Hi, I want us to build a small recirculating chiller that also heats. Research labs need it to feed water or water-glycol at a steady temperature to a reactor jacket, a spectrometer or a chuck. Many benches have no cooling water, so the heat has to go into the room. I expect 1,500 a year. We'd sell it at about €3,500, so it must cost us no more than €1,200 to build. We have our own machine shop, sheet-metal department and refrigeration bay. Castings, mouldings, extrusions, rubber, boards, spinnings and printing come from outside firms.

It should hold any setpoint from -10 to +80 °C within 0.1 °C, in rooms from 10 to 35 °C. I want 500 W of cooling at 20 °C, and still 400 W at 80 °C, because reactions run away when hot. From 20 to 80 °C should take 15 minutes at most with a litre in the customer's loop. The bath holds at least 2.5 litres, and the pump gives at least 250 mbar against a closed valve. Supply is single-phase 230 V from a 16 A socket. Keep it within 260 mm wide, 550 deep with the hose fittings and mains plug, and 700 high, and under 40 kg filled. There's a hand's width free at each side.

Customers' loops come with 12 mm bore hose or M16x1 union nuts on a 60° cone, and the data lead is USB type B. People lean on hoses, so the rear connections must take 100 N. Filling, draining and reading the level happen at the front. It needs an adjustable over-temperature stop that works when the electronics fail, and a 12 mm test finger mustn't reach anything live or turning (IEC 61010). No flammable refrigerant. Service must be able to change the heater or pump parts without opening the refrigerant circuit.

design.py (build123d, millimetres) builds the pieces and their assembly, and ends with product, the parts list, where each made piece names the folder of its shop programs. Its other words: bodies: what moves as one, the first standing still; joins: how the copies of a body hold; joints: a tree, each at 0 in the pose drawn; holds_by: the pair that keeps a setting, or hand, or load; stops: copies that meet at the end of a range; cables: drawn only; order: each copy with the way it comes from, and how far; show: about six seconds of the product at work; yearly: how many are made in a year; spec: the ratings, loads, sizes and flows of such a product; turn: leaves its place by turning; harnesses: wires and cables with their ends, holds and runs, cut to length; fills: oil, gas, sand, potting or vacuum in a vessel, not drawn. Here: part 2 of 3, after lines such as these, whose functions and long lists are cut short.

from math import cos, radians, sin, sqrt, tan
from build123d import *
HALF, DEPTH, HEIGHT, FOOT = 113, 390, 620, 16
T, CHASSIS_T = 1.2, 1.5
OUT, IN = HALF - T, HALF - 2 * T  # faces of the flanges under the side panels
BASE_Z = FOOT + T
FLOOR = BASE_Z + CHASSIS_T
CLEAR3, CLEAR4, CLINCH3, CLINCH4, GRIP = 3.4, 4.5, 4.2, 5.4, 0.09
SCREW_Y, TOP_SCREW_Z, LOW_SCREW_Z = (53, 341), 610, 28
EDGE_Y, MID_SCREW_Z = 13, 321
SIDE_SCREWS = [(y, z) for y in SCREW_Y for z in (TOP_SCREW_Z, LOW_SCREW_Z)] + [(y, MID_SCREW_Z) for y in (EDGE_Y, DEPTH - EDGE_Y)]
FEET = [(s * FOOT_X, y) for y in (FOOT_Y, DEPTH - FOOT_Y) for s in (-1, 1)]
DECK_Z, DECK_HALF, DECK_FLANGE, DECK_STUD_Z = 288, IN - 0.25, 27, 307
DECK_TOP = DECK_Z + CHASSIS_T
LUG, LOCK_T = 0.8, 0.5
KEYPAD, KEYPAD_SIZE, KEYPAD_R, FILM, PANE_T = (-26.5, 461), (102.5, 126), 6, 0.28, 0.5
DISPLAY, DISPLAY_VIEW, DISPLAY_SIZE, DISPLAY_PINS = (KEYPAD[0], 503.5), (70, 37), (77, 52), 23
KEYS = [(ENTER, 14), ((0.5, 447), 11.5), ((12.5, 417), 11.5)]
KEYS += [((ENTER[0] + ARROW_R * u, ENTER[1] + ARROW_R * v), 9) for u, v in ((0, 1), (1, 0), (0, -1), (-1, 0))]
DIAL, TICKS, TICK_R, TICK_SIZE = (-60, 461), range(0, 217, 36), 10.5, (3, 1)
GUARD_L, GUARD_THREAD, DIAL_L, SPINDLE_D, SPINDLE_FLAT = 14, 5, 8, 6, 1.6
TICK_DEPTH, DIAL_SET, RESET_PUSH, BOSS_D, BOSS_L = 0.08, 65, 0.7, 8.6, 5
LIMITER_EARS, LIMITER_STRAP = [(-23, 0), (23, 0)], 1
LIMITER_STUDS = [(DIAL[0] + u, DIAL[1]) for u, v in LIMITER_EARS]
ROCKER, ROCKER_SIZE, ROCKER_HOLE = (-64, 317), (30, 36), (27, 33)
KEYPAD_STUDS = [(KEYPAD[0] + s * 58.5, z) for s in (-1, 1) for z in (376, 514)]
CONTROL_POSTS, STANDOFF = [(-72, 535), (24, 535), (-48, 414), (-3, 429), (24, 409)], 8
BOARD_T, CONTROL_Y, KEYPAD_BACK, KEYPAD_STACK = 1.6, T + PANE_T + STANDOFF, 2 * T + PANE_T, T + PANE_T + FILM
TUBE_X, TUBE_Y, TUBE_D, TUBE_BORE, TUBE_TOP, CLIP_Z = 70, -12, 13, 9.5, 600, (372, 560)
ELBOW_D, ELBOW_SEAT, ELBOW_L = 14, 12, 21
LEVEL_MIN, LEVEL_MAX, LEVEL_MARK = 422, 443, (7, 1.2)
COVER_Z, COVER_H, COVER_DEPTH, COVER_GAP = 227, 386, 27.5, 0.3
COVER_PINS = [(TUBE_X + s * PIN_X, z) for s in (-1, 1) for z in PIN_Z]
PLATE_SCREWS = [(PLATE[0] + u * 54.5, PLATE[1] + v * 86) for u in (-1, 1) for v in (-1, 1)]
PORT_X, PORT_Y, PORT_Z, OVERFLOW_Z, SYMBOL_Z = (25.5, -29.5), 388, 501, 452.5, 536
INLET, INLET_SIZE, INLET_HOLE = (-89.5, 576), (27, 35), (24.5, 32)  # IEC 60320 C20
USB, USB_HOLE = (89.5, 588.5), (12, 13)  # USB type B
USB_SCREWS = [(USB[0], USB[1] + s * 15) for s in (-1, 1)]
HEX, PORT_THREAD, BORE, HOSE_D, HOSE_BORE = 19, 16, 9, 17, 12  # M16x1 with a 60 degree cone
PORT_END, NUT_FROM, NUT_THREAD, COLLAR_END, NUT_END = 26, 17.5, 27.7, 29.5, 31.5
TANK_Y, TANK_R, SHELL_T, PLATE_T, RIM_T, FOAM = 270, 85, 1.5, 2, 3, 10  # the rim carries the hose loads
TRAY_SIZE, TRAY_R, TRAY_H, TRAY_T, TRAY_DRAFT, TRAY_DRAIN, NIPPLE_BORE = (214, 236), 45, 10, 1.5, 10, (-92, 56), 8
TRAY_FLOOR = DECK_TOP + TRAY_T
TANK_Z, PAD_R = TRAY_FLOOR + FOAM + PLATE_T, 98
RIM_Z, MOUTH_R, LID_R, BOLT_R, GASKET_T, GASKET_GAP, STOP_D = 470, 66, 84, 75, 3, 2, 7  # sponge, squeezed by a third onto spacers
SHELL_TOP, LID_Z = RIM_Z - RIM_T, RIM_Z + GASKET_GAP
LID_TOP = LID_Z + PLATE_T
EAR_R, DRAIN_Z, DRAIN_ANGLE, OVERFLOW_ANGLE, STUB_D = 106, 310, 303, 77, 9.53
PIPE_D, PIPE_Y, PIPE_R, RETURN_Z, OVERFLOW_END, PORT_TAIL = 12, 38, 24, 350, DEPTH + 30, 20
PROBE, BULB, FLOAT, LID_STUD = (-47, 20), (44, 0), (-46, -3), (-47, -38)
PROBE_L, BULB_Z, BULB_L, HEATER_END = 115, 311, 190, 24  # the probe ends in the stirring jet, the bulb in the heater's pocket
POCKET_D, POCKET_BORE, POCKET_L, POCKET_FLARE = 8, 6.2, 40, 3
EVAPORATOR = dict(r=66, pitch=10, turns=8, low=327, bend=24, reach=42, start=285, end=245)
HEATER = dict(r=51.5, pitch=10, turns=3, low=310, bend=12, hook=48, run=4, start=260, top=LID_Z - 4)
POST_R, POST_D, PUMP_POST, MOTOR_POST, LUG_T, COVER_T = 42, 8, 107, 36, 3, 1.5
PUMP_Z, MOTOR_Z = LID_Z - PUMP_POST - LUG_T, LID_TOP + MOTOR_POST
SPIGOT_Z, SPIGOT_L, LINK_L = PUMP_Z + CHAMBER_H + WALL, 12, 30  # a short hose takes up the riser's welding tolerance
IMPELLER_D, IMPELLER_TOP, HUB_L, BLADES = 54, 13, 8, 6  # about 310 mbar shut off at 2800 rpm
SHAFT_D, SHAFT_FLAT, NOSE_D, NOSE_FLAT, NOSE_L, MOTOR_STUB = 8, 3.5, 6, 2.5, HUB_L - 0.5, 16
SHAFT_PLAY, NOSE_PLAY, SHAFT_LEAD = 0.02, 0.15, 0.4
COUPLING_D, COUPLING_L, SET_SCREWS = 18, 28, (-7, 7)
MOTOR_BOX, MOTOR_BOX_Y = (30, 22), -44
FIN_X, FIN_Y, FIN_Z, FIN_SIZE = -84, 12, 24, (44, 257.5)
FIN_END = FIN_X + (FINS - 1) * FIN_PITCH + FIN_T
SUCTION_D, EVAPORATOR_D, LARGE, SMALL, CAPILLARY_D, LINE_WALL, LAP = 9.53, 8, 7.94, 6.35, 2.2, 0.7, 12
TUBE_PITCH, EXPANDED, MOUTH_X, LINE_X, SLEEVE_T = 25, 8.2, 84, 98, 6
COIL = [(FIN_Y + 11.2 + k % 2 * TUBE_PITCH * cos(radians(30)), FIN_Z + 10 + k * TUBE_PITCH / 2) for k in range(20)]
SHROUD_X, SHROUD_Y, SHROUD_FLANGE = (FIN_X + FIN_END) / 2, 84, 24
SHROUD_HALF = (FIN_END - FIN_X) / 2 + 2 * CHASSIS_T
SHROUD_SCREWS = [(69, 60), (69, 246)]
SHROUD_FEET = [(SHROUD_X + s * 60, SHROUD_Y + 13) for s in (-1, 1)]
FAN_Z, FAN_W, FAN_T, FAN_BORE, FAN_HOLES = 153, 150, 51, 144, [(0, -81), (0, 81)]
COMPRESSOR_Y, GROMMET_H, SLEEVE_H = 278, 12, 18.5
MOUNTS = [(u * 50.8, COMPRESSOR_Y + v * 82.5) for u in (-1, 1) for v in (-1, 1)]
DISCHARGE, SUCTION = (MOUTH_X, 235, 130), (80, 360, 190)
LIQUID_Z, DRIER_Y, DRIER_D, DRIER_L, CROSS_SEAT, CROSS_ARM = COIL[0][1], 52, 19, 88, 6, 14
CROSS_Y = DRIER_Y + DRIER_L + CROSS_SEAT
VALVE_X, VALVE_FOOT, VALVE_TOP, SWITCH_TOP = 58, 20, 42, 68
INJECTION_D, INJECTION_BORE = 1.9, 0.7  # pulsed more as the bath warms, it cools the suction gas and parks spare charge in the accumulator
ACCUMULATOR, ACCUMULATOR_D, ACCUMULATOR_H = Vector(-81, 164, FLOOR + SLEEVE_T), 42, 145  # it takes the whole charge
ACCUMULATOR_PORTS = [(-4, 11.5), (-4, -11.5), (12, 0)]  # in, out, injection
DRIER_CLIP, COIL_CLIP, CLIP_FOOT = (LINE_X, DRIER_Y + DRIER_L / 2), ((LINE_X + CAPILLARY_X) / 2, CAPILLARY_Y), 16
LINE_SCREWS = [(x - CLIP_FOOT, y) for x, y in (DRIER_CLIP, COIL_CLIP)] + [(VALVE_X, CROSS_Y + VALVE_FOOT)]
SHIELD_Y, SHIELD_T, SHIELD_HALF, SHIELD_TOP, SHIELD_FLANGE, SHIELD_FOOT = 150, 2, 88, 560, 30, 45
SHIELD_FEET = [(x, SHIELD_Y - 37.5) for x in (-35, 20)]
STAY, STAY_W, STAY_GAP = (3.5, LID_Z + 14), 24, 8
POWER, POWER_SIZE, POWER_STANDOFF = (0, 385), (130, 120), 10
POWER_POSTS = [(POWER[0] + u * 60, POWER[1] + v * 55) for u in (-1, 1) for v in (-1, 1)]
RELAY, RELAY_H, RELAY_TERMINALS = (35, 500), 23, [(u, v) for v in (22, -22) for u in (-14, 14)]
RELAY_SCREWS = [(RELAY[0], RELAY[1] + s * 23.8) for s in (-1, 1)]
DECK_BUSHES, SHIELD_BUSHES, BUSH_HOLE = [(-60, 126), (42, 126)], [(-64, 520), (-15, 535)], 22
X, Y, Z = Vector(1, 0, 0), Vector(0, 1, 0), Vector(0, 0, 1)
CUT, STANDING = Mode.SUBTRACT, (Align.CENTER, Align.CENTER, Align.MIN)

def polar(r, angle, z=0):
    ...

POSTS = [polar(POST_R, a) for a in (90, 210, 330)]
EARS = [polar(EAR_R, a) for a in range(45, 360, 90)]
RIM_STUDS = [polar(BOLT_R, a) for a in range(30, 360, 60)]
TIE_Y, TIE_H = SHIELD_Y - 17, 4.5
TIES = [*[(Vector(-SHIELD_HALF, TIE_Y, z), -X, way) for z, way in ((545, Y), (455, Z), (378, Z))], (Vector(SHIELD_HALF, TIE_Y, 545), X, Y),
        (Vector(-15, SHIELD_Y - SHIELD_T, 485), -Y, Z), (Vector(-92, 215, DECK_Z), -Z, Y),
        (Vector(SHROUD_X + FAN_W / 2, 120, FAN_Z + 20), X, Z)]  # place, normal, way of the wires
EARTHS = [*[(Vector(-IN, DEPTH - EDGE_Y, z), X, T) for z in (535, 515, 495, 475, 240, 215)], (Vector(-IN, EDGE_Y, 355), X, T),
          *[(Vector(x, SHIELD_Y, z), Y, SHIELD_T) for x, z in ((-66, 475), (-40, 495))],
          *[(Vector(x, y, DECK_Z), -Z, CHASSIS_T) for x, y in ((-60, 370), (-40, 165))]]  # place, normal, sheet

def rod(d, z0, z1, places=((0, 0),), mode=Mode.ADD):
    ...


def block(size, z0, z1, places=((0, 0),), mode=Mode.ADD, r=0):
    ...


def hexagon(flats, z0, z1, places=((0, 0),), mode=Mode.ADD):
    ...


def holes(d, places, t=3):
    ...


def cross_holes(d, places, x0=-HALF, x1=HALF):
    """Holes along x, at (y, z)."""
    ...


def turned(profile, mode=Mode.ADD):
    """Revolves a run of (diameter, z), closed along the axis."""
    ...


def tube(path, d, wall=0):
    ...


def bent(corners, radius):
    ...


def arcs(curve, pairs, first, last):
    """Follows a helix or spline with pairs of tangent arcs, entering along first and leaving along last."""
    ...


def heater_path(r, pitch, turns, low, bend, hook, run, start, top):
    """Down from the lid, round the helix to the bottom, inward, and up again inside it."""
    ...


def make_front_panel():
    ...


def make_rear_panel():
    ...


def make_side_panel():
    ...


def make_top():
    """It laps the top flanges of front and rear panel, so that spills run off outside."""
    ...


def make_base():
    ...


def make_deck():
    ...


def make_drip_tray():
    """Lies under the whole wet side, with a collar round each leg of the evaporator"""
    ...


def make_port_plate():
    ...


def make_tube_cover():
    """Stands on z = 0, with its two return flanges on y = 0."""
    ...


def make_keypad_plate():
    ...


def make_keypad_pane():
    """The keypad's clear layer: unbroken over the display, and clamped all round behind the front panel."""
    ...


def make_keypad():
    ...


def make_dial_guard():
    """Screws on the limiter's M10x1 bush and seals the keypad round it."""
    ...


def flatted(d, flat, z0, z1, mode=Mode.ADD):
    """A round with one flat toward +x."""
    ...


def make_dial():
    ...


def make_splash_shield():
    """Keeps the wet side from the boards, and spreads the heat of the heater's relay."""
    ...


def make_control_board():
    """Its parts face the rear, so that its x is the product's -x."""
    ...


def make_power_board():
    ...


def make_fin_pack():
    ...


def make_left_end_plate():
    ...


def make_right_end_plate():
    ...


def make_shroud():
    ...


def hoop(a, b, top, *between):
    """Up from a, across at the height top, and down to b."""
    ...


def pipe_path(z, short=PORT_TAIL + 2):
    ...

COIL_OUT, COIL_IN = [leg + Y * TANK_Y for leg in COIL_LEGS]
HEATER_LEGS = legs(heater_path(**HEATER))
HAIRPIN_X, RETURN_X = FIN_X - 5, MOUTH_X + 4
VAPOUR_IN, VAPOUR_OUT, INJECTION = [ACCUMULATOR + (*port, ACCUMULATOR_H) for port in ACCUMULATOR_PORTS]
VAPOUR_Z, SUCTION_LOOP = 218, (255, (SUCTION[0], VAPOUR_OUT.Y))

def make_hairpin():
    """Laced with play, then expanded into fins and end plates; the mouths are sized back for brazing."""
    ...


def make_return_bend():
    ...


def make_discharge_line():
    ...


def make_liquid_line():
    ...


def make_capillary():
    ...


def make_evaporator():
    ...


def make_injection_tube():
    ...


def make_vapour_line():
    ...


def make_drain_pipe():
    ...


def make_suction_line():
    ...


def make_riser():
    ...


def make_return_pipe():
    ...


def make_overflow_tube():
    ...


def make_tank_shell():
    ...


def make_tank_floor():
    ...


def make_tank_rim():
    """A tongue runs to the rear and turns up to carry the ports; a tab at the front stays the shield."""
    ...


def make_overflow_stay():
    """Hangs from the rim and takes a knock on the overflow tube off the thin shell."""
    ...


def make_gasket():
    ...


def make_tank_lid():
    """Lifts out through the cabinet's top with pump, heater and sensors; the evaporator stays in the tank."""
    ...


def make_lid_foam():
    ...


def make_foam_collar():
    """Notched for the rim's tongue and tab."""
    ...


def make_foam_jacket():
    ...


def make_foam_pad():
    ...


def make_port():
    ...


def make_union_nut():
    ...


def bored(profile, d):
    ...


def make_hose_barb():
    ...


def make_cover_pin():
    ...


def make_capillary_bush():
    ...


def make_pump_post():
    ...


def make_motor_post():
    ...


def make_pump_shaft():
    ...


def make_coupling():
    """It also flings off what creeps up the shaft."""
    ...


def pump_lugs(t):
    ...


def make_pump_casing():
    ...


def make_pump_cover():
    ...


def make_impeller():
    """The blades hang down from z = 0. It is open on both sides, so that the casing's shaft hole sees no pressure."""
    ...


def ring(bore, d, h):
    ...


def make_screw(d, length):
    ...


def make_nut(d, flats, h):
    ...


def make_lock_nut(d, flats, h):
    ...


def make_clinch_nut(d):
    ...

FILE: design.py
def solid(profile):
    with BuildPart() as part:
        turned(profile)
    return part.part


def make_grommet(t):
    return bored([(26, -2), (26, 0), (BUSH_HOLE, 0), (BUSH_HOLE, t), (26, t), (26, t + 2)], 16)


def make_tie_mount():
    with BuildPart() as part:
        block((19, 19), 0, 1.5, r=2)
        block((8, 8), 1.5, TIE_H)
        block((8, 4.5), 1.5, 3.3, mode=CUT)
    return part.part


def make_foot():
    with BuildPart() as part:
        turned([(21, 0), (25, FOOT)])
        fillet(part.edges().sort_by(Axis.Z)[0], 3)
        turned([(11, 0), (11, FOOT - 5), (CLEAR4, FOOT - 5), (CLEAR4, FOOT)], CUT)
    return part.part


def make_compressor():
    foot, (sx, sy, sz) = FLOOR + GROMMET_H, SUCTION
    with BuildPart() as part:
        block((140, 176), foot, 205, [(0, COMPRESSOR_Y)], r=69)
        fillet(part.edges().filter_by(Plane.XY), 45)
        block((128, 192), foot, foot + 2.5, [(0, COMPRESSOR_Y)], r=13)
        rod(16, foot, foot + 2.5, MOUNTS, CUT)
        block((36, 64), 85, 150, [(-78, COMPRESSOR_Y)], r=4)  # start relay, capacitor and protector
        add(tube(bent([(sx - 45, sy - 35, sz - 45), (sx, sy, sz - 45), SUCTION], 16), 11.5))
        rod(SUCTION_D + 0.15, sz - LAP, sz, [(sx, sy)], CUT)
        with Locations(Plane.YZ):
            rod(8.5, 45, MOUTH_X, [DISCHARGE[1:]])
            rod(SMALL + 0.15, MOUTH_X - LAP, MOUTH_X, [DISCHARGE[1:]], CUT)
            rod(SMALL, 50, 102, [(310, 130)])  # charging stub, pinched shut
    return part.part


def make_fan():
    with BuildPart() as part:
        rod(172, 0, FAN_T)
        block((FAN_W, 172), 0, FAN_T, mode=Mode.INTERSECT)
        holes(FAN_BORE, [(0, 0)], FAN_T)
        block((146, 7), FAN_T - 5, FAN_T, [Rot(Z=45), Rot(Z=135)])
        rod(64, FAN_T - 8, FAN_T)
        rod(12, 10, FAN_T)
        holes(CLEAR4, FAN_HOLES, FAN_T)
    return part.part


def make_fan_rotor():
    with BuildPart() as part:
        with Locations((0, 0, 22)), PolarLocations(46, 5):
            Box(54, 48, 1.5, rotation=(-38, 0, 0))
        rod(FAN_BORE - 4, 0, FAN_T, mode=Mode.INTERSECT)
        rod(64, 4, FAN_T - 9)
        rod(12.1, 9.9, FAN_T, mode=CUT)
    return part.part


def make_drier():
    with BuildPart() as part:
        turned([(8.5, 0), (8.5, LAP), (DRIER_D, 20), (DRIER_D, DRIER_L - 23), (SMALL, DRIER_L - 15), (SMALL, DRIER_L)])
        turned([(SMALL + 0.15, 0), (SMALL + 0.15, LAP), (17.5, 21), (17.5, DRIER_L - 24), (5, DRIER_L - 16), (5, DRIER_L)], CUT)
    return part.part


def make_liquid_cross():
    with BuildPart() as part:
        Box(10, 10, 10)
        for way, d in (-Y, SMALL), (-X, SMALL), (Z, SMALL), (Y, CAPILLARY_D):
            with Locations(at((0, 0, 0), way)):
                rod(d + 2.2, 5, CROSS_ARM)
                rod(d + 0.1, CROSS_SEAT, CROSS_ARM, mode=CUT)
                rod(min(d + 0.1, 5), 0, CROSS_SEAT, mode=CUT)
        Box(6, 6, 6, mode=CUT)
    return part.part


def make_pressure_switch():
    return solid([(SMALL, CROSS_SEAT), (SMALL, SWITCH_TOP - 28), (22, SWITCH_TOP - 25), (22, SWITCH_TOP)])


def make_injection_valve():
    low = FLOOR - LIQUID_Z
    with BuildPart() as part:
        block((20, 16), low, 8)
        block((14, VALVE_FOOT + 6), low, low + CHASSIS_T, [(0, VALVE_FOOT / 2 + 3)])
        rod(CLEAR4, low, 0, [(0, VALVE_FOOT)], CUT)
        rod(26, 8, VALVE_TOP)
        with Locations(Plane.YZ):
            rod(SMALL, -26, LINE_X - CROSS_SEAT - VALVE_X)
            rod(INJECTION_D + 0.1, -26, -15, mode=CUT)
    return part.part


def make_accumulator():
    """Its U-tube, with the oil hole, stays undrawn."""
    with BuildPart() as part:
        rod(ACCUMULATOR_D, 0, ACCUMULATOR_H)
        rod(6, -16, 0)
        rod(ACCUMULATOR_D - 2.4, 2, ACCUMULATOR_H - 2, mode=CUT)
        for port, d in zip(ACCUMULATOR_PORTS, (SUCTION_D, SUCTION_D, INJECTION_D)):
            with Locations((*port, ACCUMULATOR_H)):
                rod(d + 2, 0, LAP)
                rod(d + 0.1, 0, LAP, mode=CUT)
                rod(min(d + 0.1, 8), -2, 0, mode=CUT)
    return part.part


def make_accumulator_foam():
    with BuildPart() as part:
        rod(ACCUMULATOR_D + 2 * SLEEVE_T, -SLEEVE_T, ACCUMULATOR_H + LAP)
        rod(ACCUMULATOR_D, -SLEEVE_T, ACCUMULATOR_H, mode=CUT)
        for port, d in zip(ACCUMULATOR_PORTS, (SUCTION_D, SUCTION_D, INJECTION_D)):
            holes(d + 2, [port], ACCUMULATOR_H + LAP)
    return part.part


def sleeve(corners):
    return tube(bent(corners, PIPE_R), SUCTION_D + 2 * SLEEVE_T, SLEEVE_T)


def make_pipe_foam():
    """Stretched over the port's hose; the clamps' screws stand out of its slit."""
    end = PORT_Y - TANK_Y - PIPE_Y
    with BuildPart() as part:
        add(tube(pipe_path(LID_Z, RIM_T), PIPE_D + 18, 9))
        split(bisect_by=Plane.XY.offset(LID_TOP + FOAM))
        with Locations(at((0, end, PORT_Z), -Y)):
            rod(HOSE_D + 1, 0, LINK_L + 7, mode=CUT)
        block((26, LINK_L - 2), PORT_Z + 7, PORT_Z + 20, [(0, end - PORT_TAIL - 1)], CUT)
    return part.part


def p_clip(wide, high, rise=0):
    """Stands on the base, round what lies at the height of the liquid line."""
    up, t = LIQUID_Z + rise - FLOOR, CHASSIS_T
    with BuildPart() as part:
        with BuildSketch(Plane.XZ):
            with Locations((0, up)):
                for grow, mode in (2 * t, Mode.ADD), (0, CUT):
                    SlotOverall(wide + grow, high + grow, mode=mode) if wide > high else Circle((high + grow) / 2, mode=mode)
            with Locations((-wide / 2 - 0.2, 0)):
                Rectangle(t, up, align=(Align.MAX, Align.MIN))
                Rectangle(CLIP_FOOT + 5 - wide / 2, t, align=(Align.MAX, Align.MIN))
        extrude(amount=4.5, both=True)
        holes(CLEAR4, [(-CLIP_FOOT, 0)])
    return part.part


def make_fill_elbow():
    with BuildPart() as part:
        hexagon(HEX, 0, 4)
        block((ELBOW_D, ELBOW_D), 4, ELBOW_D / 2 - TUBE_Y)
        rod(ELBOW_D, -ELBOW_L, 0)
        with Locations(at((0, 0, -TUBE_Y), Y)):
            add(solid([(TUBE_BORE, 0), (TUBE_BORE, 20), (10.4, 21), (8.8, 26)]))
            rod(7, 0, 26, mode=CUT)
        rod(7.5, -ELBOW_SEAT, 4 - TUBE_Y, mode=CUT)
        rod(STUB_D + 0.1, -ELBOW_L, -ELBOW_SEAT, mode=CUT)
    return part.part


def make_ferrule_nut():
    with BuildPart() as part:
        add(make_nut(STUB_D, 17, 15))
        holes(ELBOW_D, [(0, 0)], ELBOW_L - ELBOW_SEAT)
    return part.part


def make_pump_motor():
    with BuildPart() as part:
        rod(60, 0, 76)
        block((70, 2), 0, 76, [Rot(Z=a) for a in range(0, 180, 15)])
        rod(70, 0, 4)
        rod(74, 72, 94)  # the cowl of its own fan, which blows down the ribs
        block((16, 5), 90, 94, [Location(polar(23, a), a) for a in range(0, 360, 30)], CUT)
        block(MOTOR_BOX, 28, 70, [(0, MOTOR_BOX_Y)], r=2)  # run capacitor, 3 uF 450 V, and the ends of the leads
        pump_lugs(4)
        holes(CLEAR4, POSTS, 4)
        rod(SHAFT_D + 0.06, 0, 40, mode=CUT)
    return part.part


def make_motor_rotor():
    with BuildPart() as part:
        rod(SHAFT_D, -2, 40)
        flatted(SHAFT_D - SHAFT_PLAY, SHAFT_FLAT, -MOTOR_STUB, -2)
    return part.part


def make_shaft_seal():
    """Stretched on the shaft; its lip runs on the lid's underside."""
    with BuildPart() as part:
        turned([(11, 0), (11.5, 1.8), (10, 1.8), (13, 3.2)])
        turned([(SHAFT_D - 0.5, 0), (SHAFT_D - 0.5, 1.8), (11, 3.2)], CUT)
    return part.part


def make_heater():
    """Only the coil is heated; the legs stay as cool as the bath. A pocket for the limiter's bulb is brazed across the turns."""
    with BuildPart() as pocket:
        for d, mode in (POCKET_D, Mode.ADD), (POCKET_BORE, CUT):
            turned([(d, 0), (d, POCKET_L - POCKET_FLARE), (d + POCKET_FLARE, POCKET_L)], mode)
    with BuildPart() as part:
        add(tube(heater_path(**HEATER), 8))
        with Locations((*BULB, BULB_Z)):
            add(pocket.part)
        rod(18, LID_Z - 5, LID_Z, HEATER_LEGS)  # collars with their seals
        rod(12, LID_Z, LID_TOP + 9, HEATER_LEGS)
        rod(10, LID_TOP + 9, LID_TOP + HEATER_END, HEATER_LEGS)  # silicone, moulded over the terminals and leads
    return part.part


def make_probe():
    with BuildPart() as part:
        turned([(4, -PROBE_L), (4, -10), (10, -10), (10, 0), (8, 0), (8, 16)])
        hexagon(14, 0, 6)
    return part.part


def make_bulb_gland():
    """The bulb slides in without turning; the cap nut squeezes a ferrule on it."""
    with BuildPart() as part:
        rod(10, -10, 12)
        hexagon(14, 0, 6)
        hexagon(12, 12, 20)
        rod(6, -10, 20, mode=CUT)
    return part.part


def make_float_switch():
    low = LEVEL_MIN - LID_Z - 22
    return solid([(12, low - 3), (12, low), (24, low), (24, low + 22), (8, low + 22), (8, -4), (16, -4), (16, 0), (10, 0), (10, 12)])


def snap_body(bezel, hole, depth, high):
    """A snap-in body with its bezel on z = 0 and two barbs behind the coated panel."""
    block(bezel, 0, high, r=1)
    block([s - 0.3 for s in hole], -depth, 0)
    with BuildSketch(Plane.YZ) as barbs:
        Polygon([(-hole[1] / 2 + 0.2, -7), (hole[1] / 2 - 0.2, -7), (hole[1] / 2 + 0.5, -T - 0.25), (-hole[1] / 2 - 0.5, -T - 0.25)], align=None)
    extrude(barbs.sketch, 4, both=True)


SWITCH_TABS, INLET_PINS, LIMITER_TABS = [(u, v) for v in (8, -8) for u in (-7, 7)], [(-4, 6.5), (-4, -6.5), (4, 0)], [(-8, 6), (8, 6)]


def make_mains_switch():
    with BuildPart() as part:
        snap_body(ROCKER_SIZE, ROCKER_HOLE, 30, 2)
        block((22, 26), -9, 2, mode=CUT)
        cross_holes(3.1, [(0, -2)], -12.5, 12.5)
        block((6.3, 0.8), -38, -30, SWITCH_TABS)
    return part.part


def make_rocker():
    with BuildPart() as part:
        with BuildSketch(Plane.YZ):
            Polygon((-9, -5), (9, -5), (11, 6.5), (0, 3.2), (-11.5, 2.2), align=None)
        extrude(amount=10.8, both=True)
        with Locations(Plane.YZ):
            rod(3, -12.4, 12.4, [(0, -2)])
    return part.part


def make_inlet():
    with BuildPart() as part:
        snap_body(INLET_SIZE, INLET_HOLE, 45, 3)
        block((21, 29), -15, 3, mode=CUT, r=3)
        block((2, 5), -15, -1, INLET_PINS)
        block((0.8, 6.3), -53, -45, INLET_PINS)
    return part.part


def make_cord_plug():
    with BuildPart() as part:
        block((20.6, 28.6), -15, 4, r=3)
        with BuildSketch(Plane.XY.offset(4)):
            RectangleRounded(25, 33, 4)
        extrude(amount=36, taper=4)
        turned([(18, 40), (12, 68)])
        for z in range(44, 66, 6):
            rod(19.5 - (z - 40) * 0.21, z, z + 3)
        block((2 - GRIP, 5), -15, 0, INLET_PINS, CUT)
    return part.part


def make_usb_socket():
    with BuildPart() as part:
        block((12, 38), -6, 0, r=5)
        block((16, 18), -28, 0, r=2)
        block([s - 0.6 for s in USB_HOLE], 0, T)
        with BuildSketch(Plane.XY.offset(T)) as mouth:
            Rectangle(7.8, 8.5)
            chamfer(mouth.vertices().group_by(Axis.X)[-1], 1.5)
            Rectangle(3.2, 5.6, mode=CUT)
        extrude(amount=-9, mode=CUT)
        rod(3, -6, 0, [(0, z - USB[1]) for x, z in USB_SCREWS], CUT)
    return part.part


def make_limiter():
    with BuildPart() as part:
        block((36, 30), -28, 0, r=2)
        rod(10, 0, KEYPAD_STACK + GUARD_THREAD)
        block((54, 9), -LIMITER_STRAP, 0, r=2)
        rod(CLEAR3, -LIMITER_STRAP, 0, LIMITER_EARS, CUT)
        rod(SPINDLE_D + 0.1, -10 - RESET_PUSH, 10, mode=CUT)
        block((6.3, 0.8), -36, -28, LIMITER_TABS)
    return part.part


def make_limiter_spindle():
    with BuildPart() as part:
        rod(SPINDLE_D, -10, 7)
        flatted(SPINDLE_D, SPINDLE_FLAT, 7, KEYPAD_STACK + GUARD_L - DIAL_L + BOSS_L)
    return part.part


def make_dial_ring():
    with BuildPart() as part:
        rod(BOSS_D + 0.5, 0, BOSS_L)
        holes(BOSS_D - 0.3, [(0, 0)], BOSS_L)
        block((BOSS_D, 0.8), 0, BOSS_L, [(BOSS_D / 2, 0)], CUT)
    return part.part


def make_display():
    with BuildPart() as part:
        block(DISPLAY_SIZE, 2.5, STANDOFF - 0.1)
        block((9 * 2.54, 2.5), 0, 2.5, [(0, s * DISPLAY_PINS) for s in (-1, 1)])
    return part.part


def make_key_switch():
    with BuildPart() as part:
        block((6, 6), 0, 3.6)
        rod(3.5, 3.6, 9)
    return part.part


def make_heater_relay():
    with BuildPart() as part:
        block((45, 58), 0, RELAY_H, r=2)
        block((12, 22), 3, RELAY_H, [(0, -29), (0, 29)], CUT, 5)
        rod(4, RELAY_H, RELAY_H + 1, RELAY_TERMINALS)
        rod(7, RELAY_H + 1, RELAY_H + 3.5, RELAY_TERMINALS)
        holes(CLEAR4, [(0, z - RELAY[1]) for x, z in RELAY_SCREWS])
    return part.part


def make_tube_clip():
    with BuildPart() as part:
        block((TUBE_D + 3, 10), 0, 4.5 - TUBE_Y)
        with Locations(Plane.XZ):
            rod(TUBE_D - 0.2, -5, 5, [(0, -TUBE_Y)], CUT)
        turned([(CLEAR3, 0), (CLEAR3, 2.5), (6.5, 2.5), (6.5, -TUBE_Y)], CUT)
    return part.part


def make_hose_clamp(d):
    with BuildPart() as part:
        rod(d + 1, -4.5, 4.5)
        with Locations(Plane.YZ):
            rod(7.5, -7, 7, [(d / 2 + 3.7, 0)])
            rod(8, 8, 12, [(d / 2 + 3.7, 0)])
            rod(4, 7, 8, [(d / 2 + 3.7, 0)])
        block((3, 1.2), -4, 4, [(12, d / 2 + 3.7)], CUT)
        block((3, 0.9), -2.5, 2.5, [Location(polar(d / 2, a), a) for a in range(150, 400, 18)], CUT)
        rod(d - 0.8, -4.5, 4.5, mode=CUT)
    return part.part


def make_hose():
    """One length, looped from the outlet to the return."""
    loop = [(38, 505, 487), (73, 565, 438), (93, 608, 354), (86, 622, 272), (55, 617, 210), (-60, 548, 148), (-190, 400, 122), (-292, 262, 98),
            (-375, 188, 60), (-416, 102, 30), (-390, 33, 13), (-310, -3, 10), (-233, 10, 10), (-160, 62, 10), (-133, 170, 10),
            (-134, 330, 14), (-118, 440, 55), (-80, 495, 175), (-48, 518, 330), (-33, 518, 440), (-30, 492, 489)]  # behind the cabinet
    (a, b), (c, d) = [[(x, PORT_Y + y, PORT_Z) for y in (NUT_END + 1, 62)] for x in PORT_X]
    with BuildLine() as path:
        Line(a, b)
        arcs(Edge.make_spline([b, *loop, d], [Y, -Y], scale=False), 26, Y, -Y)
        Line(d, c)
    return tube(path.wire(), HOSE_D, (HOSE_D - HOSE_BORE) / 2)


# Places

def at(point, way):
    return Plane(point, z_dir=way).location


def front(place=(0, 0), y=0):
    return Pos(place[0], y, place[1]) * Rot(X=90)


def rear(place=(0, 0), y=DEPTH):
    return Plane((place[0], y, place[1]), -X, Y).location


def across(x):
    return Plane.YZ.offset(x).location


def tank(z, place=(0, 0)):
    return Pos(Vector(place) + (0, TANK_Y, z))


def sides(x, places, way=1):
    """At -x, then at +x; pointing outward, or inward for way -1."""
    return [at((s * x, y, z), X * s * way) for s in (-1, 1) for y, z in places]


def lace(x, k, way):
    """A U from tube k to the next, its legs toward way."""
    step = Vector(0, *COIL[k + 1]) - Vector(0, *COIL[k])
    return Plane((x, *COIL[k]), way, way.cross(step)).location


if __name__ == "__main__":
    m4, m4_long, m3 = make_screw(4, 6), make_screw(4, 12), make_screw(3, 6)
    lock, over_lock, lock_nut, spacer = ring(4.3, 8, LOCK_T), Pos(Z=LOCK_T), make_lock_nut(4, 7, 3.2), ring(CLEAR4, 12, FOAM)
    clinch, stud, nut = make_clinch_nut(4), solid([(4, 0), (4, 10)]), make_nut(4, 7, 3.2)
    side_panel, hairpin, return_bend = make_side_panel(), make_hairpin(), make_return_bend()
    grommet = bored([(26, 0), (26, GROMMET_H), (16, GROMMET_H), (16, GROMMET_H + 2.5), (20, GROMMET_H + 2.5), (17, SLEEVE_H - 1.5)], 9)
    ports = [rear((x, PORT_Z), PORT_Y) for x in PORT_X]
    links = [p * Pos(Z=-PORT_TAIL - 1 - LINK_L / 2) for p in ports]
    earths = [at(p, normal) for p, normal, t in EARTHS] + [tank(LID_TOP + FOAM, LID_STUD)]
    elbow, cross = Pos(TUBE_X, TUBE_Y, DRAIN_Z + 8), Pos(LINE_X, CROSS_Y, LIQUID_Z)
    hub, spigot = tank(PUMP_Z + IMPELLER_TOP - HUB_L) * Rot(X=180), tank(SPIGOT_Z, (PORT_X[0], PIPE_Y)) * Rot(Z=-110)
    coupling, fan = tank(MOTOR_Z - MOTOR_STUB), rear((SHROUD_X, FAN_Z), SHROUD_Y)
    leg_foam = ring(EVAPORATOR_D, EVAPORATOR_D + 2 * SLEEVE_T, TANK_Z - PLATE_T - EVAPORATOR["end"] + LAP)
    assembly = Compound(children=[
        Pos(Z=BASE_Z) * make_base(),  # Base-1
        *[p * clinch for p in sides(OUT - CHASSIS_T, [(y, LOW_SCREW_Z) for y in SCREW_Y], -1)],  # Base nut
        *[Pos(*p, FLOOR) * clinch for p in FEET],  # Base nut
        *[at((*p, BASE_Z), -Z) * clinch for p in LINE_SCREWS],  # Base nut
        *[Pos(*p, BASE_Z) * stud for p in SHROUD_FEET],  # Base stud
        *[Pos(p) * make_foot() for p in FEET],  # Foot
        *[at((*p, FOOT - 5), -Z) * m4_long for p in FEET],  # Foot screw
        front(y=T) * make_front_panel(),  # Front panel-1
        *[p * clinch for p in sides(IN, [(EDGE_Y, MID_SCREW_Z)], -1)],  # Front nut
        *[p * stud for p in sides(OUT, [(EDGE_Y, DECK_STUD_Z)], -1)],  # Front stud
        front(y=DEPTH) * make_rear_panel(),  # Rear panel-1
        *[p * clinch for p in sides(IN, [(DEPTH - EDGE_Y, MID_SCREW_Z)], -1)],  # Rear nut
        *[front(p, DEPTH - T) * clinch for p in PLATE_SCREWS],  # Rear nut
        *[p * stud for p in sides(OUT, [(DEPTH - EDGE_Y, DECK_STUD_Z)], -1)],  # Rear stud
        *[at(p - normal * t, normal) * stud for p, normal, t in EARTHS],  # Earth stud
        tank(LID_Z, LID_STUD) * solid([(4, 0), (4, 20)]),  # Lid earth stud-1
        tank(LID_TOP, LID_STUD) * ring(4, 8, FOAM),  # Earth spacer-1
        *[p * Pos(Z=z) * lock for z in (0, LOCK_T + LUG) for p in earths],  # Earth washer
        *[p * Pos(Z=LUG + 2 * LOCK_T) * nut for p in earths],  # Earth nut
        Pos(Z=HEIGHT - T) * make_top(),  # Top-1
        *[p * clinch for p in sides(IN, [(y, TOP_SCREW_Z) for y in SCREW_Y], -1)],  # Top nut
        *[across(x) * side_panel for x in (-HALF, OUT)],  # Side panel
        *[p * lock for p in sides(HALF, SIDE_SCREWS)],  # Side washer
        *[p * over_lock * m4 for p in sides(HALF, SIDE_SCREWS)],  # Side screw
        front(y=DEPTH + T) * make_port_plate(),  # Port plate-1
        *[rear(p, DEPTH + T) * lock for p in PLATE_SCREWS],  # Plate washer
        *[rear(p, DEPTH + T) * over_lock * m4 for p in PLATE_SCREWS],  # Plate screw
        Pos(Z=DECK_Z) * make_deck(),  # Deck-1
        *[at((*p, DECK_Z), -Z) * clinch for p in SHIELD_FEET],  # Deck nut
        *[tank(DECK_Z, p) * Rot(X=180) * clinch for p in EARS],  # Deck nut
        *[Pos(*p, DECK_TOP) * m4 for p in SHROUD_FEET],  # Deck screw
        *[p * lock_nut for y in (EDGE_Y, DEPTH - EDGE_Y) for p in sides(DECK_HALF - CHASSIS_T, [(y, DECK_STUD_Z)], -1)],  # Frame nut
        *[Pos(*p, DECK_Z) * make_grommet(CHASSIS_T) for p in DECK_BUSHES],  # Deck grommet

        Pos(TUBE_X, -COVER_GAP, COVER_Z) * make_tube_cover(),  # Tube cover-1
        *[front(p) * make_cover_pin() for p in COVER_PINS],  # Cover pin
        front((TUBE_X, DRAIN_Z)) * make_fill_elbow(),  # Fill elbow-1
        rear((TUBE_X, DRAIN_Z), T) * make_nut(ELBOW_D, 21, 7),  # Elbow nut-1
        rear((TUBE_X, DRAIN_Z), ELBOW_SEAT) * make_ferrule_nut(),  # Ferrule nut-1
        elbow * ring(TUBE_BORE, TUBE_D, TUBE_TOP - elbow.position.Z),  # Fill tube-1
        *[front((TUBE_X, z)) * make_tube_clip() for z in CLIP_Z],  # Tube clip
        *[front((TUBE_X, z), -2.5) * m3 for z in CLIP_Z],  # Clip screw
        *[rear((TUBE_X, z), T) * make_clinch_nut(3) for z in CLIP_Z],  # Clip nut
        elbow * Pos(Z=6) * Rot(Z=-90) * make_hose_clamp(TUBE_D),  # Tube clamp-1

        front(y=KEYPAD_BACK) * make_keypad_plate(),  # Keypad plate-1
        front(y=T + PANE_T) * make_keypad_pane(),  # Keypad pane-1
        *[rear(p, 0) * solid([(3, 0), (3, 8)]) for p in KEYPAD_STUDS],  # Keypad stud
        *[rear(p, KEYPAD_BACK) * make_nut(3, 5.5, 2.4) for p in KEYPAD_STUDS],  # Keypad nut
        front(y=T) * make_keypad(),  # Keypad-1
        *[rear(p, T + PANE_T) * ring(3, CLINCH3, STANDOFF) for p in CONTROL_POSTS],  # Control standoff
        rear(y=CONTROL_Y) * make_control_board(),  # Control board-1
        *[rear(p, CONTROL_Y + BOARD_T) * m3 for p in CONTROL_POSTS],  # Control screw
        front(DISPLAY, CONTROL_Y) * make_display(),  # Display-1
        *[front(p, CONTROL_Y) * make_key_switch() for p, d in KEYS],  # Key switch
        front(DIAL, KEYPAD_BACK) * make_limiter(),  # Limiter-1
        front(DIAL, KEYPAD_BACK) * make_limiter_spindle(),  # Limiter spindle-1
        *[rear(p, T + PANE_T) * solid([(3, 0), (3, 6)]) for p in LIMITER_STUDS],  # Limiter stud
        *[rear(p, KEYPAD_BACK + LIMITER_STRAP) * ring(3.2, 6, LOCK_T) for p in LIMITER_STUDS],  # Limiter washer
        *[rear(p, KEYPAD_BACK + LIMITER_STRAP) * over_lock * make_nut(3, 5.5, 2.4) for p in LIMITER_STUDS],  # Limiter nut
        front(DIAL, T - FILM) * make_dial_guard(),  # Dial guard-1
        front(DIAL, T - FILM - GUARD_L + DIAL_L) * make_dial(),  # Dial-1
        front(DIAL, T - FILM - GUARD_L + DIAL_L) * make_dial_ring(),  # Dial ring-1
        front(ROCKER) * make_mains_switch(),  # Mains switch-1
        front(ROCKER) * make_rocker(),  # Rocker-1
        rear(INLET) * make_inlet(),  # Mains inlet-1
        rear(INLET) * make_cord_plug(),  # Cord plug-1
        rear(USB, DEPTH - T) * make_usb_socket(),  # USB socket-1
        *[rear(p) * m3 for p in USB_SCREWS],  # USB screw

        front(y=SHIELD_Y) * make_splash_shield(),  # Splash shield-1
        *[front(p, SHIELD_Y) * make_grommet(SHIELD_T) for p in SHIELD_BUSHES],  # Shield grommet
        *[Pos(*p, DECK_TOP + SHIELD_T) * m4 for p in SHIELD_FEET],  # Shield screw
        rear(STAY, SHIELD_Y) * ring(CLEAR4, 12, STAY_GAP),  # Stay spacer-1
        front(STAY, SHIELD_Y - SHIELD_T) * make_screw(4, 20),  # Stay screw-1
        rear(STAY, SHIELD_Y + STAY_GAP + RIM_T) * lock_nut,  # Stay nut-1
        *[front(p, SHIELD_Y) * ring(3, CLINCH3, POWER_STANDOFF) for p in POWER_POSTS],  # Power standoff
        front(y=SHIELD_Y - POWER_STANDOFF) * make_power_board(),  # Power board-1
        *[front(p, SHIELD_Y - POWER_STANDOFF - BOARD_T) * m3 for p in POWER_POSTS],  # Power screw
        front(RELAY, SHIELD_Y - SHIELD_T) * make_heater_relay(),  # Heater relay-1
        *[rear(p, SHIELD_Y) * clinch for p in RELAY_SCREWS],  # Relay nut
        *[front(p, SHIELD_Y - SHIELD_T - 3) * make_screw(4, 8) for p in RELAY_SCREWS],  # Relay screw

        *[Plane(p, way.cross(normal), normal).location * make_tie_mount() for p, normal, way in TIES],  # Tie mount

        across(FIN_X) * make_fin_pack(),  # Fin pack-1
        across(FIN_X - CHASSIS_T) * make_left_end_plate(),  # Left end plate-1
        across(FIN_END) * make_right_end_plate(),  # Right end plate-1
        *[Pos(X=SHROUD_X) * p * clinch for p in sides(SHROUD_HALF - 2 * CHASSIS_T, SHROUD_SCREWS, -1)],  # End plate nut
        *[lace(HAIRPIN_X, k, X) * hairpin for k in range(0, len(COIL), 2)],  # Hairpin
        *[lace(RETURN_X, k, -X) * return_bend for k in range(1, len(COIL) - 1, 2)],  # Return bend
        front((SHROUD_X, 0), SHROUD_Y) * make_shroud(),  # Shroud-1
        *[Pos(X=SHROUD_X) * p * m4 for p in sides(SHROUD_HALF, SHROUD_SCREWS)],  # Shroud screw
        *[Pos(*p, FLOOR + CHASSIS_T) * lock_nut for p in SHROUD_FEET],  # Condenser nut
        *[at((*p, DECK_Z - CHASSIS_T), -Z) * clinch for p in SHROUD_FEET],  # Shroud nut
        *[fan * at((*p, -CHASSIS_T), -Z) * clinch for p in FAN_HOLES],  # Shroud nut
        fan * make_fan(),  # Fan-1
        fan * make_fan_rotor(),  # Fan rotor-1
        *[fan * Pos(*p, FAN_T) * lock for p in FAN_HOLES],  # Fan washer
        *[fan * Pos(*p, FAN_T) * over_lock * solid([(4, -55), (4, 0), (7, 0), (7, 4)]) for p in FAN_HOLES],  # Fan screw
        Location() * make_compressor(),  # Compressor-1
        *[Pos(*p, BASE_Z) * solid([(6, 0), (6, 30)]) for p in MOUNTS],  # Mount stud
        *[Pos(*p, FLOOR) * grommet for p in MOUNTS],  # Mount grommet
        *[Pos(*p, FLOOR) * ring(6.4, 9, SLEEVE_H) for p in MOUNTS],  # Mount sleeve
        *[Pos(*p, FLOOR + SLEEVE_H) * ring(6.4, 18, 1.6) for p in MOUNTS],  # Mount washer
        *[Pos(*p, FLOOR + SLEEVE_H + 1.6) * make_lock_nut(6, 10, 5.2) for p in MOUNTS],  # Mount nut
        Location() * make_discharge_line(),  # Discharge line-1
        Location() * make_liquid_line(),  # Liquid line-1
        rear((LINE_X, LIQUID_Z), DRIER_Y) * make_drier(),  # Drier-1
        cross * make_liquid_cross(),  # Liquid cross-1
        cross * make_pressure_switch(),  # Pressure switch-1
        Pos(VALVE_X, CROSS_Y, LIQUID_Z) * make_injection_valve(),  # Injection valve-1
        Location() * make_injection_tube(),  # Injection tube-1
        Location() * make_capillary(),  # Capillary-1
        Pos(*DRIER_CLIP, FLOOR) * p_clip(DRIER_D, DRIER_D),  # Drier clip-1
        Pos(*COIL_CLIP, FLOOR) * p_clip(19, 2.8, 0.3),  # Capillary clip-1
        *[Pos(*p, FLOOR + CHASSIS_T) * m4 for p in LINE_SCREWS],  # Line screw
        at(COIL_IN + Z * EVAPORATOR["end"], -Z) * make_capillary_bush(),  # Capillary bush-1
        tank(0) * make_evaporator(),  # Evaporator-1
        Location() * make_vapour_line(),  # Vapour line-1
        Pos(ACCUMULATOR) * make_accumulator(),  # Accumulator-1
        at(ACCUMULATOR, -Z) * ring(6.4, 30, SLEEVE_T),  # Accumulator spacer-1
        at((ACCUMULATOR.X, ACCUMULATOR.Y, BASE_Z), -Z) * make_lock_nut(6, 10, 5.2),  # Accumulator nut-1
        Location() * make_suction_line(),  # Suction line-1
        at(COIL_IN + Z * (TANK_Z - PLATE_T), -Z) * leg_foam,  # Leg foam-1
        Location() * sleeve(hoop(COIL_OUT + Z * (TANK_Z - PLATE_T), VAPOUR_IN + Z * LAP, VAPOUR_Z)),  # Vapour foam-1
        Pos(ACCUMULATOR) * make_accumulator_foam(),  # Accumulator foam-1
        Location() * sleeve(hoop(VAPOUR_OUT + Z * LAP, SUCTION, *SUCTION_LOOP)),  # Suction foam-1

        tank(DECK_TOP) * make_drip_tray(),  # Drip tray-1
        tank(DECK_TOP, TRAY_DRAIN) * Rot(X=180) * bored([(18, 0), (18, 2), (10.5, 2), (10.5, 20)], NIPPLE_BORE),  # Tray nipple-1
        tank(FOOT / 2, TRAY_DRAIN) * ring(TUBE_BORE, TUBE_D, DECK_Z - 2 - FOOT / 2),  # Drip tube-1
        tank(TRAY_FLOOR) * make_foam_pad(),  # Foam pad-1
        tank(TANK_Z - PLATE_T) * make_tank_floor(),  # Tank floor-1
        tank(TANK_Z) * make_tank_shell(),  # Tank shell-1
        tank(SHELL_TOP) * make_tank_rim(),  # Tank rim-1
        tank(DRAIN_Z) * make_drain_pipe(),  # Drain pipe-1
        tank(OVERFLOW_Z) * make_overflow_tube(),  # Overflow tube-1
        tank(OVERFLOW_Z) * Rot(Z=OVERFLOW_ANGLE) * across(TANK_R + FOAM + 1) * make_overflow_stay(),  # Overflow stay-1
        tank(TANK_Z) * make_foam_jacket(),  # Foam jacket-1
        tank(SHELL_TOP) * make_foam_collar(),  # Foam collar-1
        *[tank(TRAY_FLOOR, p) * spacer for p in EARS],  # Tank spacer
        *[tank(TANK_Z, p) * make_screw(4, 20) for p in EARS],  # Tank screw
        tank(RIM_Z + (GASKET_GAP - GASKET_T) / 2) * make_gasket(),  # Gasket-1
        tank(LID_Z) * make_tank_lid(),  # Tank lid-1
        tank(LID_TOP) * make_lid_foam(),  # Lid foam-1
        *[tank(SHELL_TOP, p) * solid([(4, 0), (4, 15)]) for p in RIM_STUDS],  # Rim stud
        *[tank(RIM_Z, p) * ring(4.3, STOP_D, GASKET_GAP) for p in RIM_STUDS],  # Lid spacer
        *[tank(LID_TOP, p) * lock_nut for p in RIM_STUDS],  # Lid nut
        tank(0, (PORT_X[0], PIPE_Y)) * make_riser(),  # Riser-1
        tank(0, (PORT_X[1], PIPE_Y)) * make_return_pipe(),  # Return pipe-1
        *[p * make_port() for p in ports],  # Port
        *[tank(0, (x, PIPE_Y)) * make_pipe_foam() for x in PORT_X],  # Pipe foam
        *[p * make_hose_barb() for p in ports],  # Hose barb
        *[p * make_union_nut() for p in ports],  # Union nut
        *[p * Pos(Z=41) * Rot(Z=a) * make_hose_clamp(HOSE_D) for p, a in zip(ports, (180, 0))],  # Hose clamp
        Location() * make_hose(),  # Hose-1
        tank(0) * make_heater(),  # Heater-1
        *[tank(LID_TOP, p) * make_nut(12, 18, 6) for p in HEATER_LEGS],  # Heater nut
        tank(LID_TOP, PROBE) * make_probe(),  # Temperature probe-1
        tank(LID_TOP, BULB) * make_bulb_gland(),  # Bulb gland-1
        tank(BULB_Z, BULB) * solid([(6, 0), (6, BULB_L)]),  # Limiter bulb-1
        tank(LID_Z, FLOAT) * make_float_switch(),  # Float switch-1
        *[tank(z, p) * make_nut(10, 16, 5) for z, p in ((LID_Z - 5, PROBE), (LID_Z - 5, BULB), (LID_TOP, FLOAT))],  # Sensor nut

        *[tank(LID_Z - PUMP_POST, p) * make_pump_post() for p in POSTS],  # Pump post
        *[tank(LID_TOP, p) * make_motor_post() for p in POSTS],  # Motor post
        tank(MOTOR_Z) * make_pump_motor(),  # Pump motor-1
        tank(MOTOR_Z) * make_motor_rotor(),  # Motor rotor-1
        *[tank(MOTOR_Z + 4, p) * lock for p in POSTS],  # Motor washer
        *[tank(MOTOR_Z + 4, p) * over_lock * m4_long for p in POSTS],  # Motor screw
        coupling * make_coupling(),  # Coupling-1
        *[coupling * at((SHAFT_FLAT + 5, 0, z), X) * solid([(4, -5), (4, 0)]) for z in SET_SCREWS],  # Set screw
        tank(PUMP_Z + IMPELLER_TOP) * make_pump_shaft(),  # Pump shaft-1
        tank(LID_Z - 3) * make_shaft_seal(),  # Shaft seal-1
        tank(PUMP_Z) * make_pump_casing(),  # Pump casing-1
        *[p * ring(PIPE_D - 1, HOSE_D, LINK_L) for p in (spigot, *links)],  # Link hose
        *[p * Pos(Z=z) * make_hose_clamp(HOSE_D) for p in (spigot, *links) for z in (SPIGOT_L / 2, LINK_L - SPIGOT_L / 2)],  # Link clamp
        tank(PUMP_Z + IMPELLER_TOP) * make_impeller(),  # Impeller-1
        hub * ring(3.2, 9, 1),  # Impeller washer-1
        hub * Pos(Z=1) * ring(3.2, 6, LOCK_T),  # Lock washer-1
        hub * Pos(Z=1 + LOCK_T) * make_screw(3, 8),  # Impeller screw-1
        tank(PUMP_Z - COVER_T) * make_pump_cover(),  # Pump cover-1
        *[tank(PUMP_Z - COVER_T, p) * Rot(X=180) * lock for p in POSTS],  # Pump washer
        *[tank(PUMP_Z - COVER_T, p) * Rot(X=180) * over_lock * m4_long for p in POSTS],  # Pump screw
    ])


def made(material, finish, *names, **more):
    return {name: {"folder": name.lower().replace(" ", "_"), "material": material, "finish": finish, **more} for name in names}


def bought(what, *names, **more):
    return {name: {"bought": what, **more} for name in names}


def thread(male, d, pitch, z0, z1, place=(0, 0)):
    return {"male": male, "d": d, "pitch": pitch, "from": Vector(place) + Z * z0, "to": Vector(place) + Z * z1}


def copies(name, last, first=1):
    return [f"{name}-{k}" for k in range(first, last + 1)]


def joined(how, host, *names):
    return [[name, host, how] for name in names]


def put(way, travel, *names):
    return {"put": names, "from": way, "travel": travel}


def put_sides(name, count, way=1, first=1):
    """The copies at -x, then those at +x: from outside, or from inside for way -1."""
    names = copies(name, first + count - 1, first)
    return [put(-X * way, 15, *names[:count // 2]), put(X * way, 15, *names[count // 2:])]


def put_nuts(way, left, right):
    """In through the open sides, round the panel's flange and onto its studs."""
    return [{"put": [name], "path": [X * 10 * s, Z * 35, way * 22, X * -40 * s]} for name, s in ((left, 1), (right, -1))]


def put_earths(name, skip=0):
    """In through the open left side, and onto the studs of rear panel, front panel, shield, deck and lid."""
    ways = [(1, 6, [X * 10, Y * -20, X * -40]), (7, 7, [X * 10, Y * 20, X * -40]), (8, 9, [Y * 12, X * -90]),
            (10, 11, [Z * -10, Y * -20, X * -90]), (12, 12, [Z * 10, X * -80])]
    return [{"put": copies(name, last + skip, first + skip), "path": path} for first, last, path in ways]


def in_place(how, *names):
    return {"put": names, "in_place": how}


def group(name, first, *steps):
    return {"group": name, "steps": [{"put": [first]}, *steps]}


def plug(board, ref, **more):
    return {"board": f"{board} board-1", "ref": ref, **more}


def end(on, by, out, *pins, **more):
    """Terminals on a copy, numbered in the order given."""
    pins = [Vector(pin) for pin in pins]
    return {"on": on, "by": by, "at": sum(pins, Vector()) / len(pins), "out": out, "pins": dict(zip("1234", pins)), **more}


def lead(on, place, out):
    return {"on": on, "by": "lead", "at": place, "out": out}


def earth(k, out):
    """The lug lies between two toothed washers, on a spot that is masked from the coat."""
    place, normal, t = EARTHS[k - 1]
    return {"on": f"Earth stud-{k}", "by": "ring M4", "at": place + normal * LOCK_T, "out": out, "row": normal}


def tie(k, bundle):
    place, normal, way = TIES[k - 1]
    return {"tie": f"Tie mount-{k}", "at": place + normal * (TIE_H + bundle / 2), "along": way}


def harness(name, ends, runs, holds=(), **cores):
    return {"name": name, "after": "Earth washer-12", "ends": ends, "holds": dict(holds), "runs": runs, **cores}


def spots(place, points, z):
    return [(place * Pos(*tuple(point)[:2], z)).position for point in points]


# Wiring
SPADE, LIVE, NEUTRAL, GROUND = "spade 6.3", "1.5 mm2 brown", "1.5 mm2 blue", "1.5 mm2 green-yellow"
MOTOR_LIVE, MOTOR_NEUTRAL, MOTOR_GROUND, AMPS, HEATER_AMPS = "0.75 mm2 brown", "0.75 mm2 blue", "0.75 mm2 green-yellow", 11.4, 8.7
INLET_TABS, ROCKER_TABS = spots(rear(INLET), INLET_PINS, -53), spots(front(ROCKER), SWITCH_TABS, -38)
RELAY_TABS = spots(front(RELAY, SHIELD_Y - SHIELD_T), RELAY_TERMINALS, RELAY_H)
HEATER_ENDS = spots(tank(LID_TOP), HEATER_LEGS, HEATER_END)
SENSOR_BUSH, HEAT_BUSH = [[x, SHIELD_Y, z] for x, z in SHIELD_BUSHES]
COOL_BUSH, VALVE_BUSH = [[x, y, DECK_Z] for x, y in DECK_BUSHES]
LINK_NETS = {"+12V": "red", "GND": "black", "COOL_LOW": "white", "PUMP_LOW": "grey", "HEAT_LOW": "orange", "INJECT_LOW": "violet", "SAFE": "yellow"}
HARNESSES = [
    harness("Mains", {"inlet": end("Mains inlet-1", SPADE, -Y, *INLET_TABS[:2]), "switch": end("Mains switch-1", SPADE, Y, *ROCKER_TABS[2:]),
                      "upper": earth(2, -Y), "lower": earth(3, -Y), "front": earth(7, Y), "shield": earth(8, Z - X)},
            [["inlet", 85, "fork"], ["upper", 125, "fork"], ["lower", 130, "fork"],
             {"via": ["fork", 130, "top", 105, "high", 80, "low", 138, [-88, 105, 318], "switch"], "cover": "sleeve"},
             ["low", 135, [-100, 105, 348], "front"], ["fork", 140, [-96, 185, 520], "shield"]],
            {"fork": {"at": [-98, 255, 548], "along": Y}, "top": tie(1, 7), "high": tie(2, 7), "low": tie(3, 7)},
            wires=[["L_IN", "inlet.1", "switch.1", LIVE, AMPS], ["N_IN", "inlet.2", "switch.2", NEUTRAL, AMPS],
                   ["PE", "upper.1", "front.1", GROUND], ["PE", "lower.1", "shield.1", GROUND]]),
    harness("Feed", {"switch": end("Mains switch-1", SPADE, Y, *ROCKER_TABS[:2]), "board": plug("Power", "J1", amps=16)},
            [["switch", 132, [-58, 85, 350], [-50, 88, 395], "board"]],
            wires=[["L", "switch.1", "board.1", LIVE, AMPS], ["N", "switch.2", "board.2", NEUTRAL, AMPS]]),
    harness("Heater and pump",
            {"heat": plug("Power", "J2"), "pump": plug("Power", "J5", keyed="red housing"), "relay": end("Heater relay-1", "fork", Z, *RELAY_TABS[:2], row=-Y),
             "heater": end("Heater-1", "lead", Z, *HEATER_ENDS), "motor": lead("Pump motor-1", [0, TANK_Y + MOTOR_BOX_Y - MOTOR_BOX[1] / 2, 555], -Y), "shield": earth(9, Z)},
            [["heat", 40, "fork"], ["pump", 85, [-32, 92, 407], "fork"], ["fork", 53, "tie"], ["tie", 140, [5, 122, 562], "relay"],
             ["tie", 100, [-15, 128, 522], HEAT_BUSH, "wet"], ["wet", 80, "heater"], ["wet", 49, "motor"], ["shield", 52, "wet"]],
            {"fork": {"at": [-28, 108, 455], "along": [1, 2, 0]}, "tie": tie(5, 7), "wet": {"at": [-15, 175, 540], "along": Y}},
            wires=[["L_SAFE", "heat.1", "relay.1", LIVE, HEATER_AMPS],
                   ["L_HEAT", "relay.2", "heater.1", LIVE + " silicone", HEATER_AMPS], ["N", "heat.2", "heater.2", NEUTRAL + " silicone", HEATER_AMPS],
                   ["L_PUMP", "pump.1", "motor.1", MOTOR_LIVE, 0.5], ["N", "pump.2", "motor.2", MOTOR_NEUTRAL, 0.5], ["PE", "shield.1", "motor.3", MOTOR_GROUND]]),
    harness("Cooling",
            {"cool": plug("Power", "J3"), "air": plug("Power", "J4"), "compressor": lead("Compressor-1", [-82, COMPRESSOR_Y - 10, 150], Z),
             "fan": lead("Fan-1", [SHROUD_X - 68, SHROUD_Y + 38, FAN_Z + 53], Z - X), "deck": earth(11, -X)},
            [["cool", 37, "fork"], ["air", 70, [-52, 88, 370], "fork"], {"via": ["fork", 80, COOL_BUSH, "below"], "cover": "ties"},
             ["below", 70, "fan"], ["below", 49, "deck"], ["below", 120, [-100, 150, 262], "tie", 170, [-82, 268, 230], "compressor"]],
            {"fork": {"at": [-56, 104, 335], "along": [0, 1, -2]}, "below": {"at": [-64, 128, 268], "along": [-1, 0, -2]}, "tie": tie(6, 4.5)},
            wires=[["L_COOL", "cool.1", "compressor.1", MOTOR_LIVE, 2.0], ["N", "cool.2", "compressor.2", MOTOR_NEUTRAL, 2.0],
                   ["L_COOL", "air.1", "fan.1", MOTOR_LIVE, 0.2], ["N", "air.2", "fan.2", MOTOR_NEUTRAL, 0.2], ["PE", "deck.1", "fan.3", MOTOR_GROUND]]),
    harness("Inlet earth", {"inlet": end("Mains inlet-1", SPADE, -Y, INLET_TABS[2]), "stud": earth(1, -Y)},
            [["inlet", 100, [-102, 308, 555], "stud"]], wires=[["PE", "inlet.1", "stud.1", GROUND]]),
    harness("Tank earth", {"stud": earth(4, -Y), "lid": {"on": "Lid earth stud-1", "by": "ring M4", "at": tank(LID_TOP + FOAM + LOCK_T, LID_STUD).position,
                                                         "out": Y - X, "row": Z}},
            [["stud", 150, "lid"]], wires=[["PE", "stud.1", "lid.1", GROUND]]),
    harness("Deck earth", {"stud": earth(5, Z), "deck": earth(10, -X)}, [["stud", 60, "deck"]], wires=[["PE", "stud.1", "deck.1", GROUND]]),
    harness("Compressor earth", {"stud": earth(6, -Y), "compressor": lead("Compressor-1", [-82, COMPRESSOR_Y + 20, 150], Z)},
            [["stud", 120, [-105, 322, 208], "compressor"]], wires=[["PE", "stud.1", "compressor.1", GROUND]]),
    harness("Control link", {"control": plug("Control", "J1"), "power": plug("Power", "J6")}, [{"via": ["control", 150, "power"], "cover": "ties"}],
            wires=[[net, f"control.{k}", f"power.{k}", f"AWG24 {colour}", 0.5] for k, (net, colour) in enumerate(LINK_NETS.items(), 1)]),
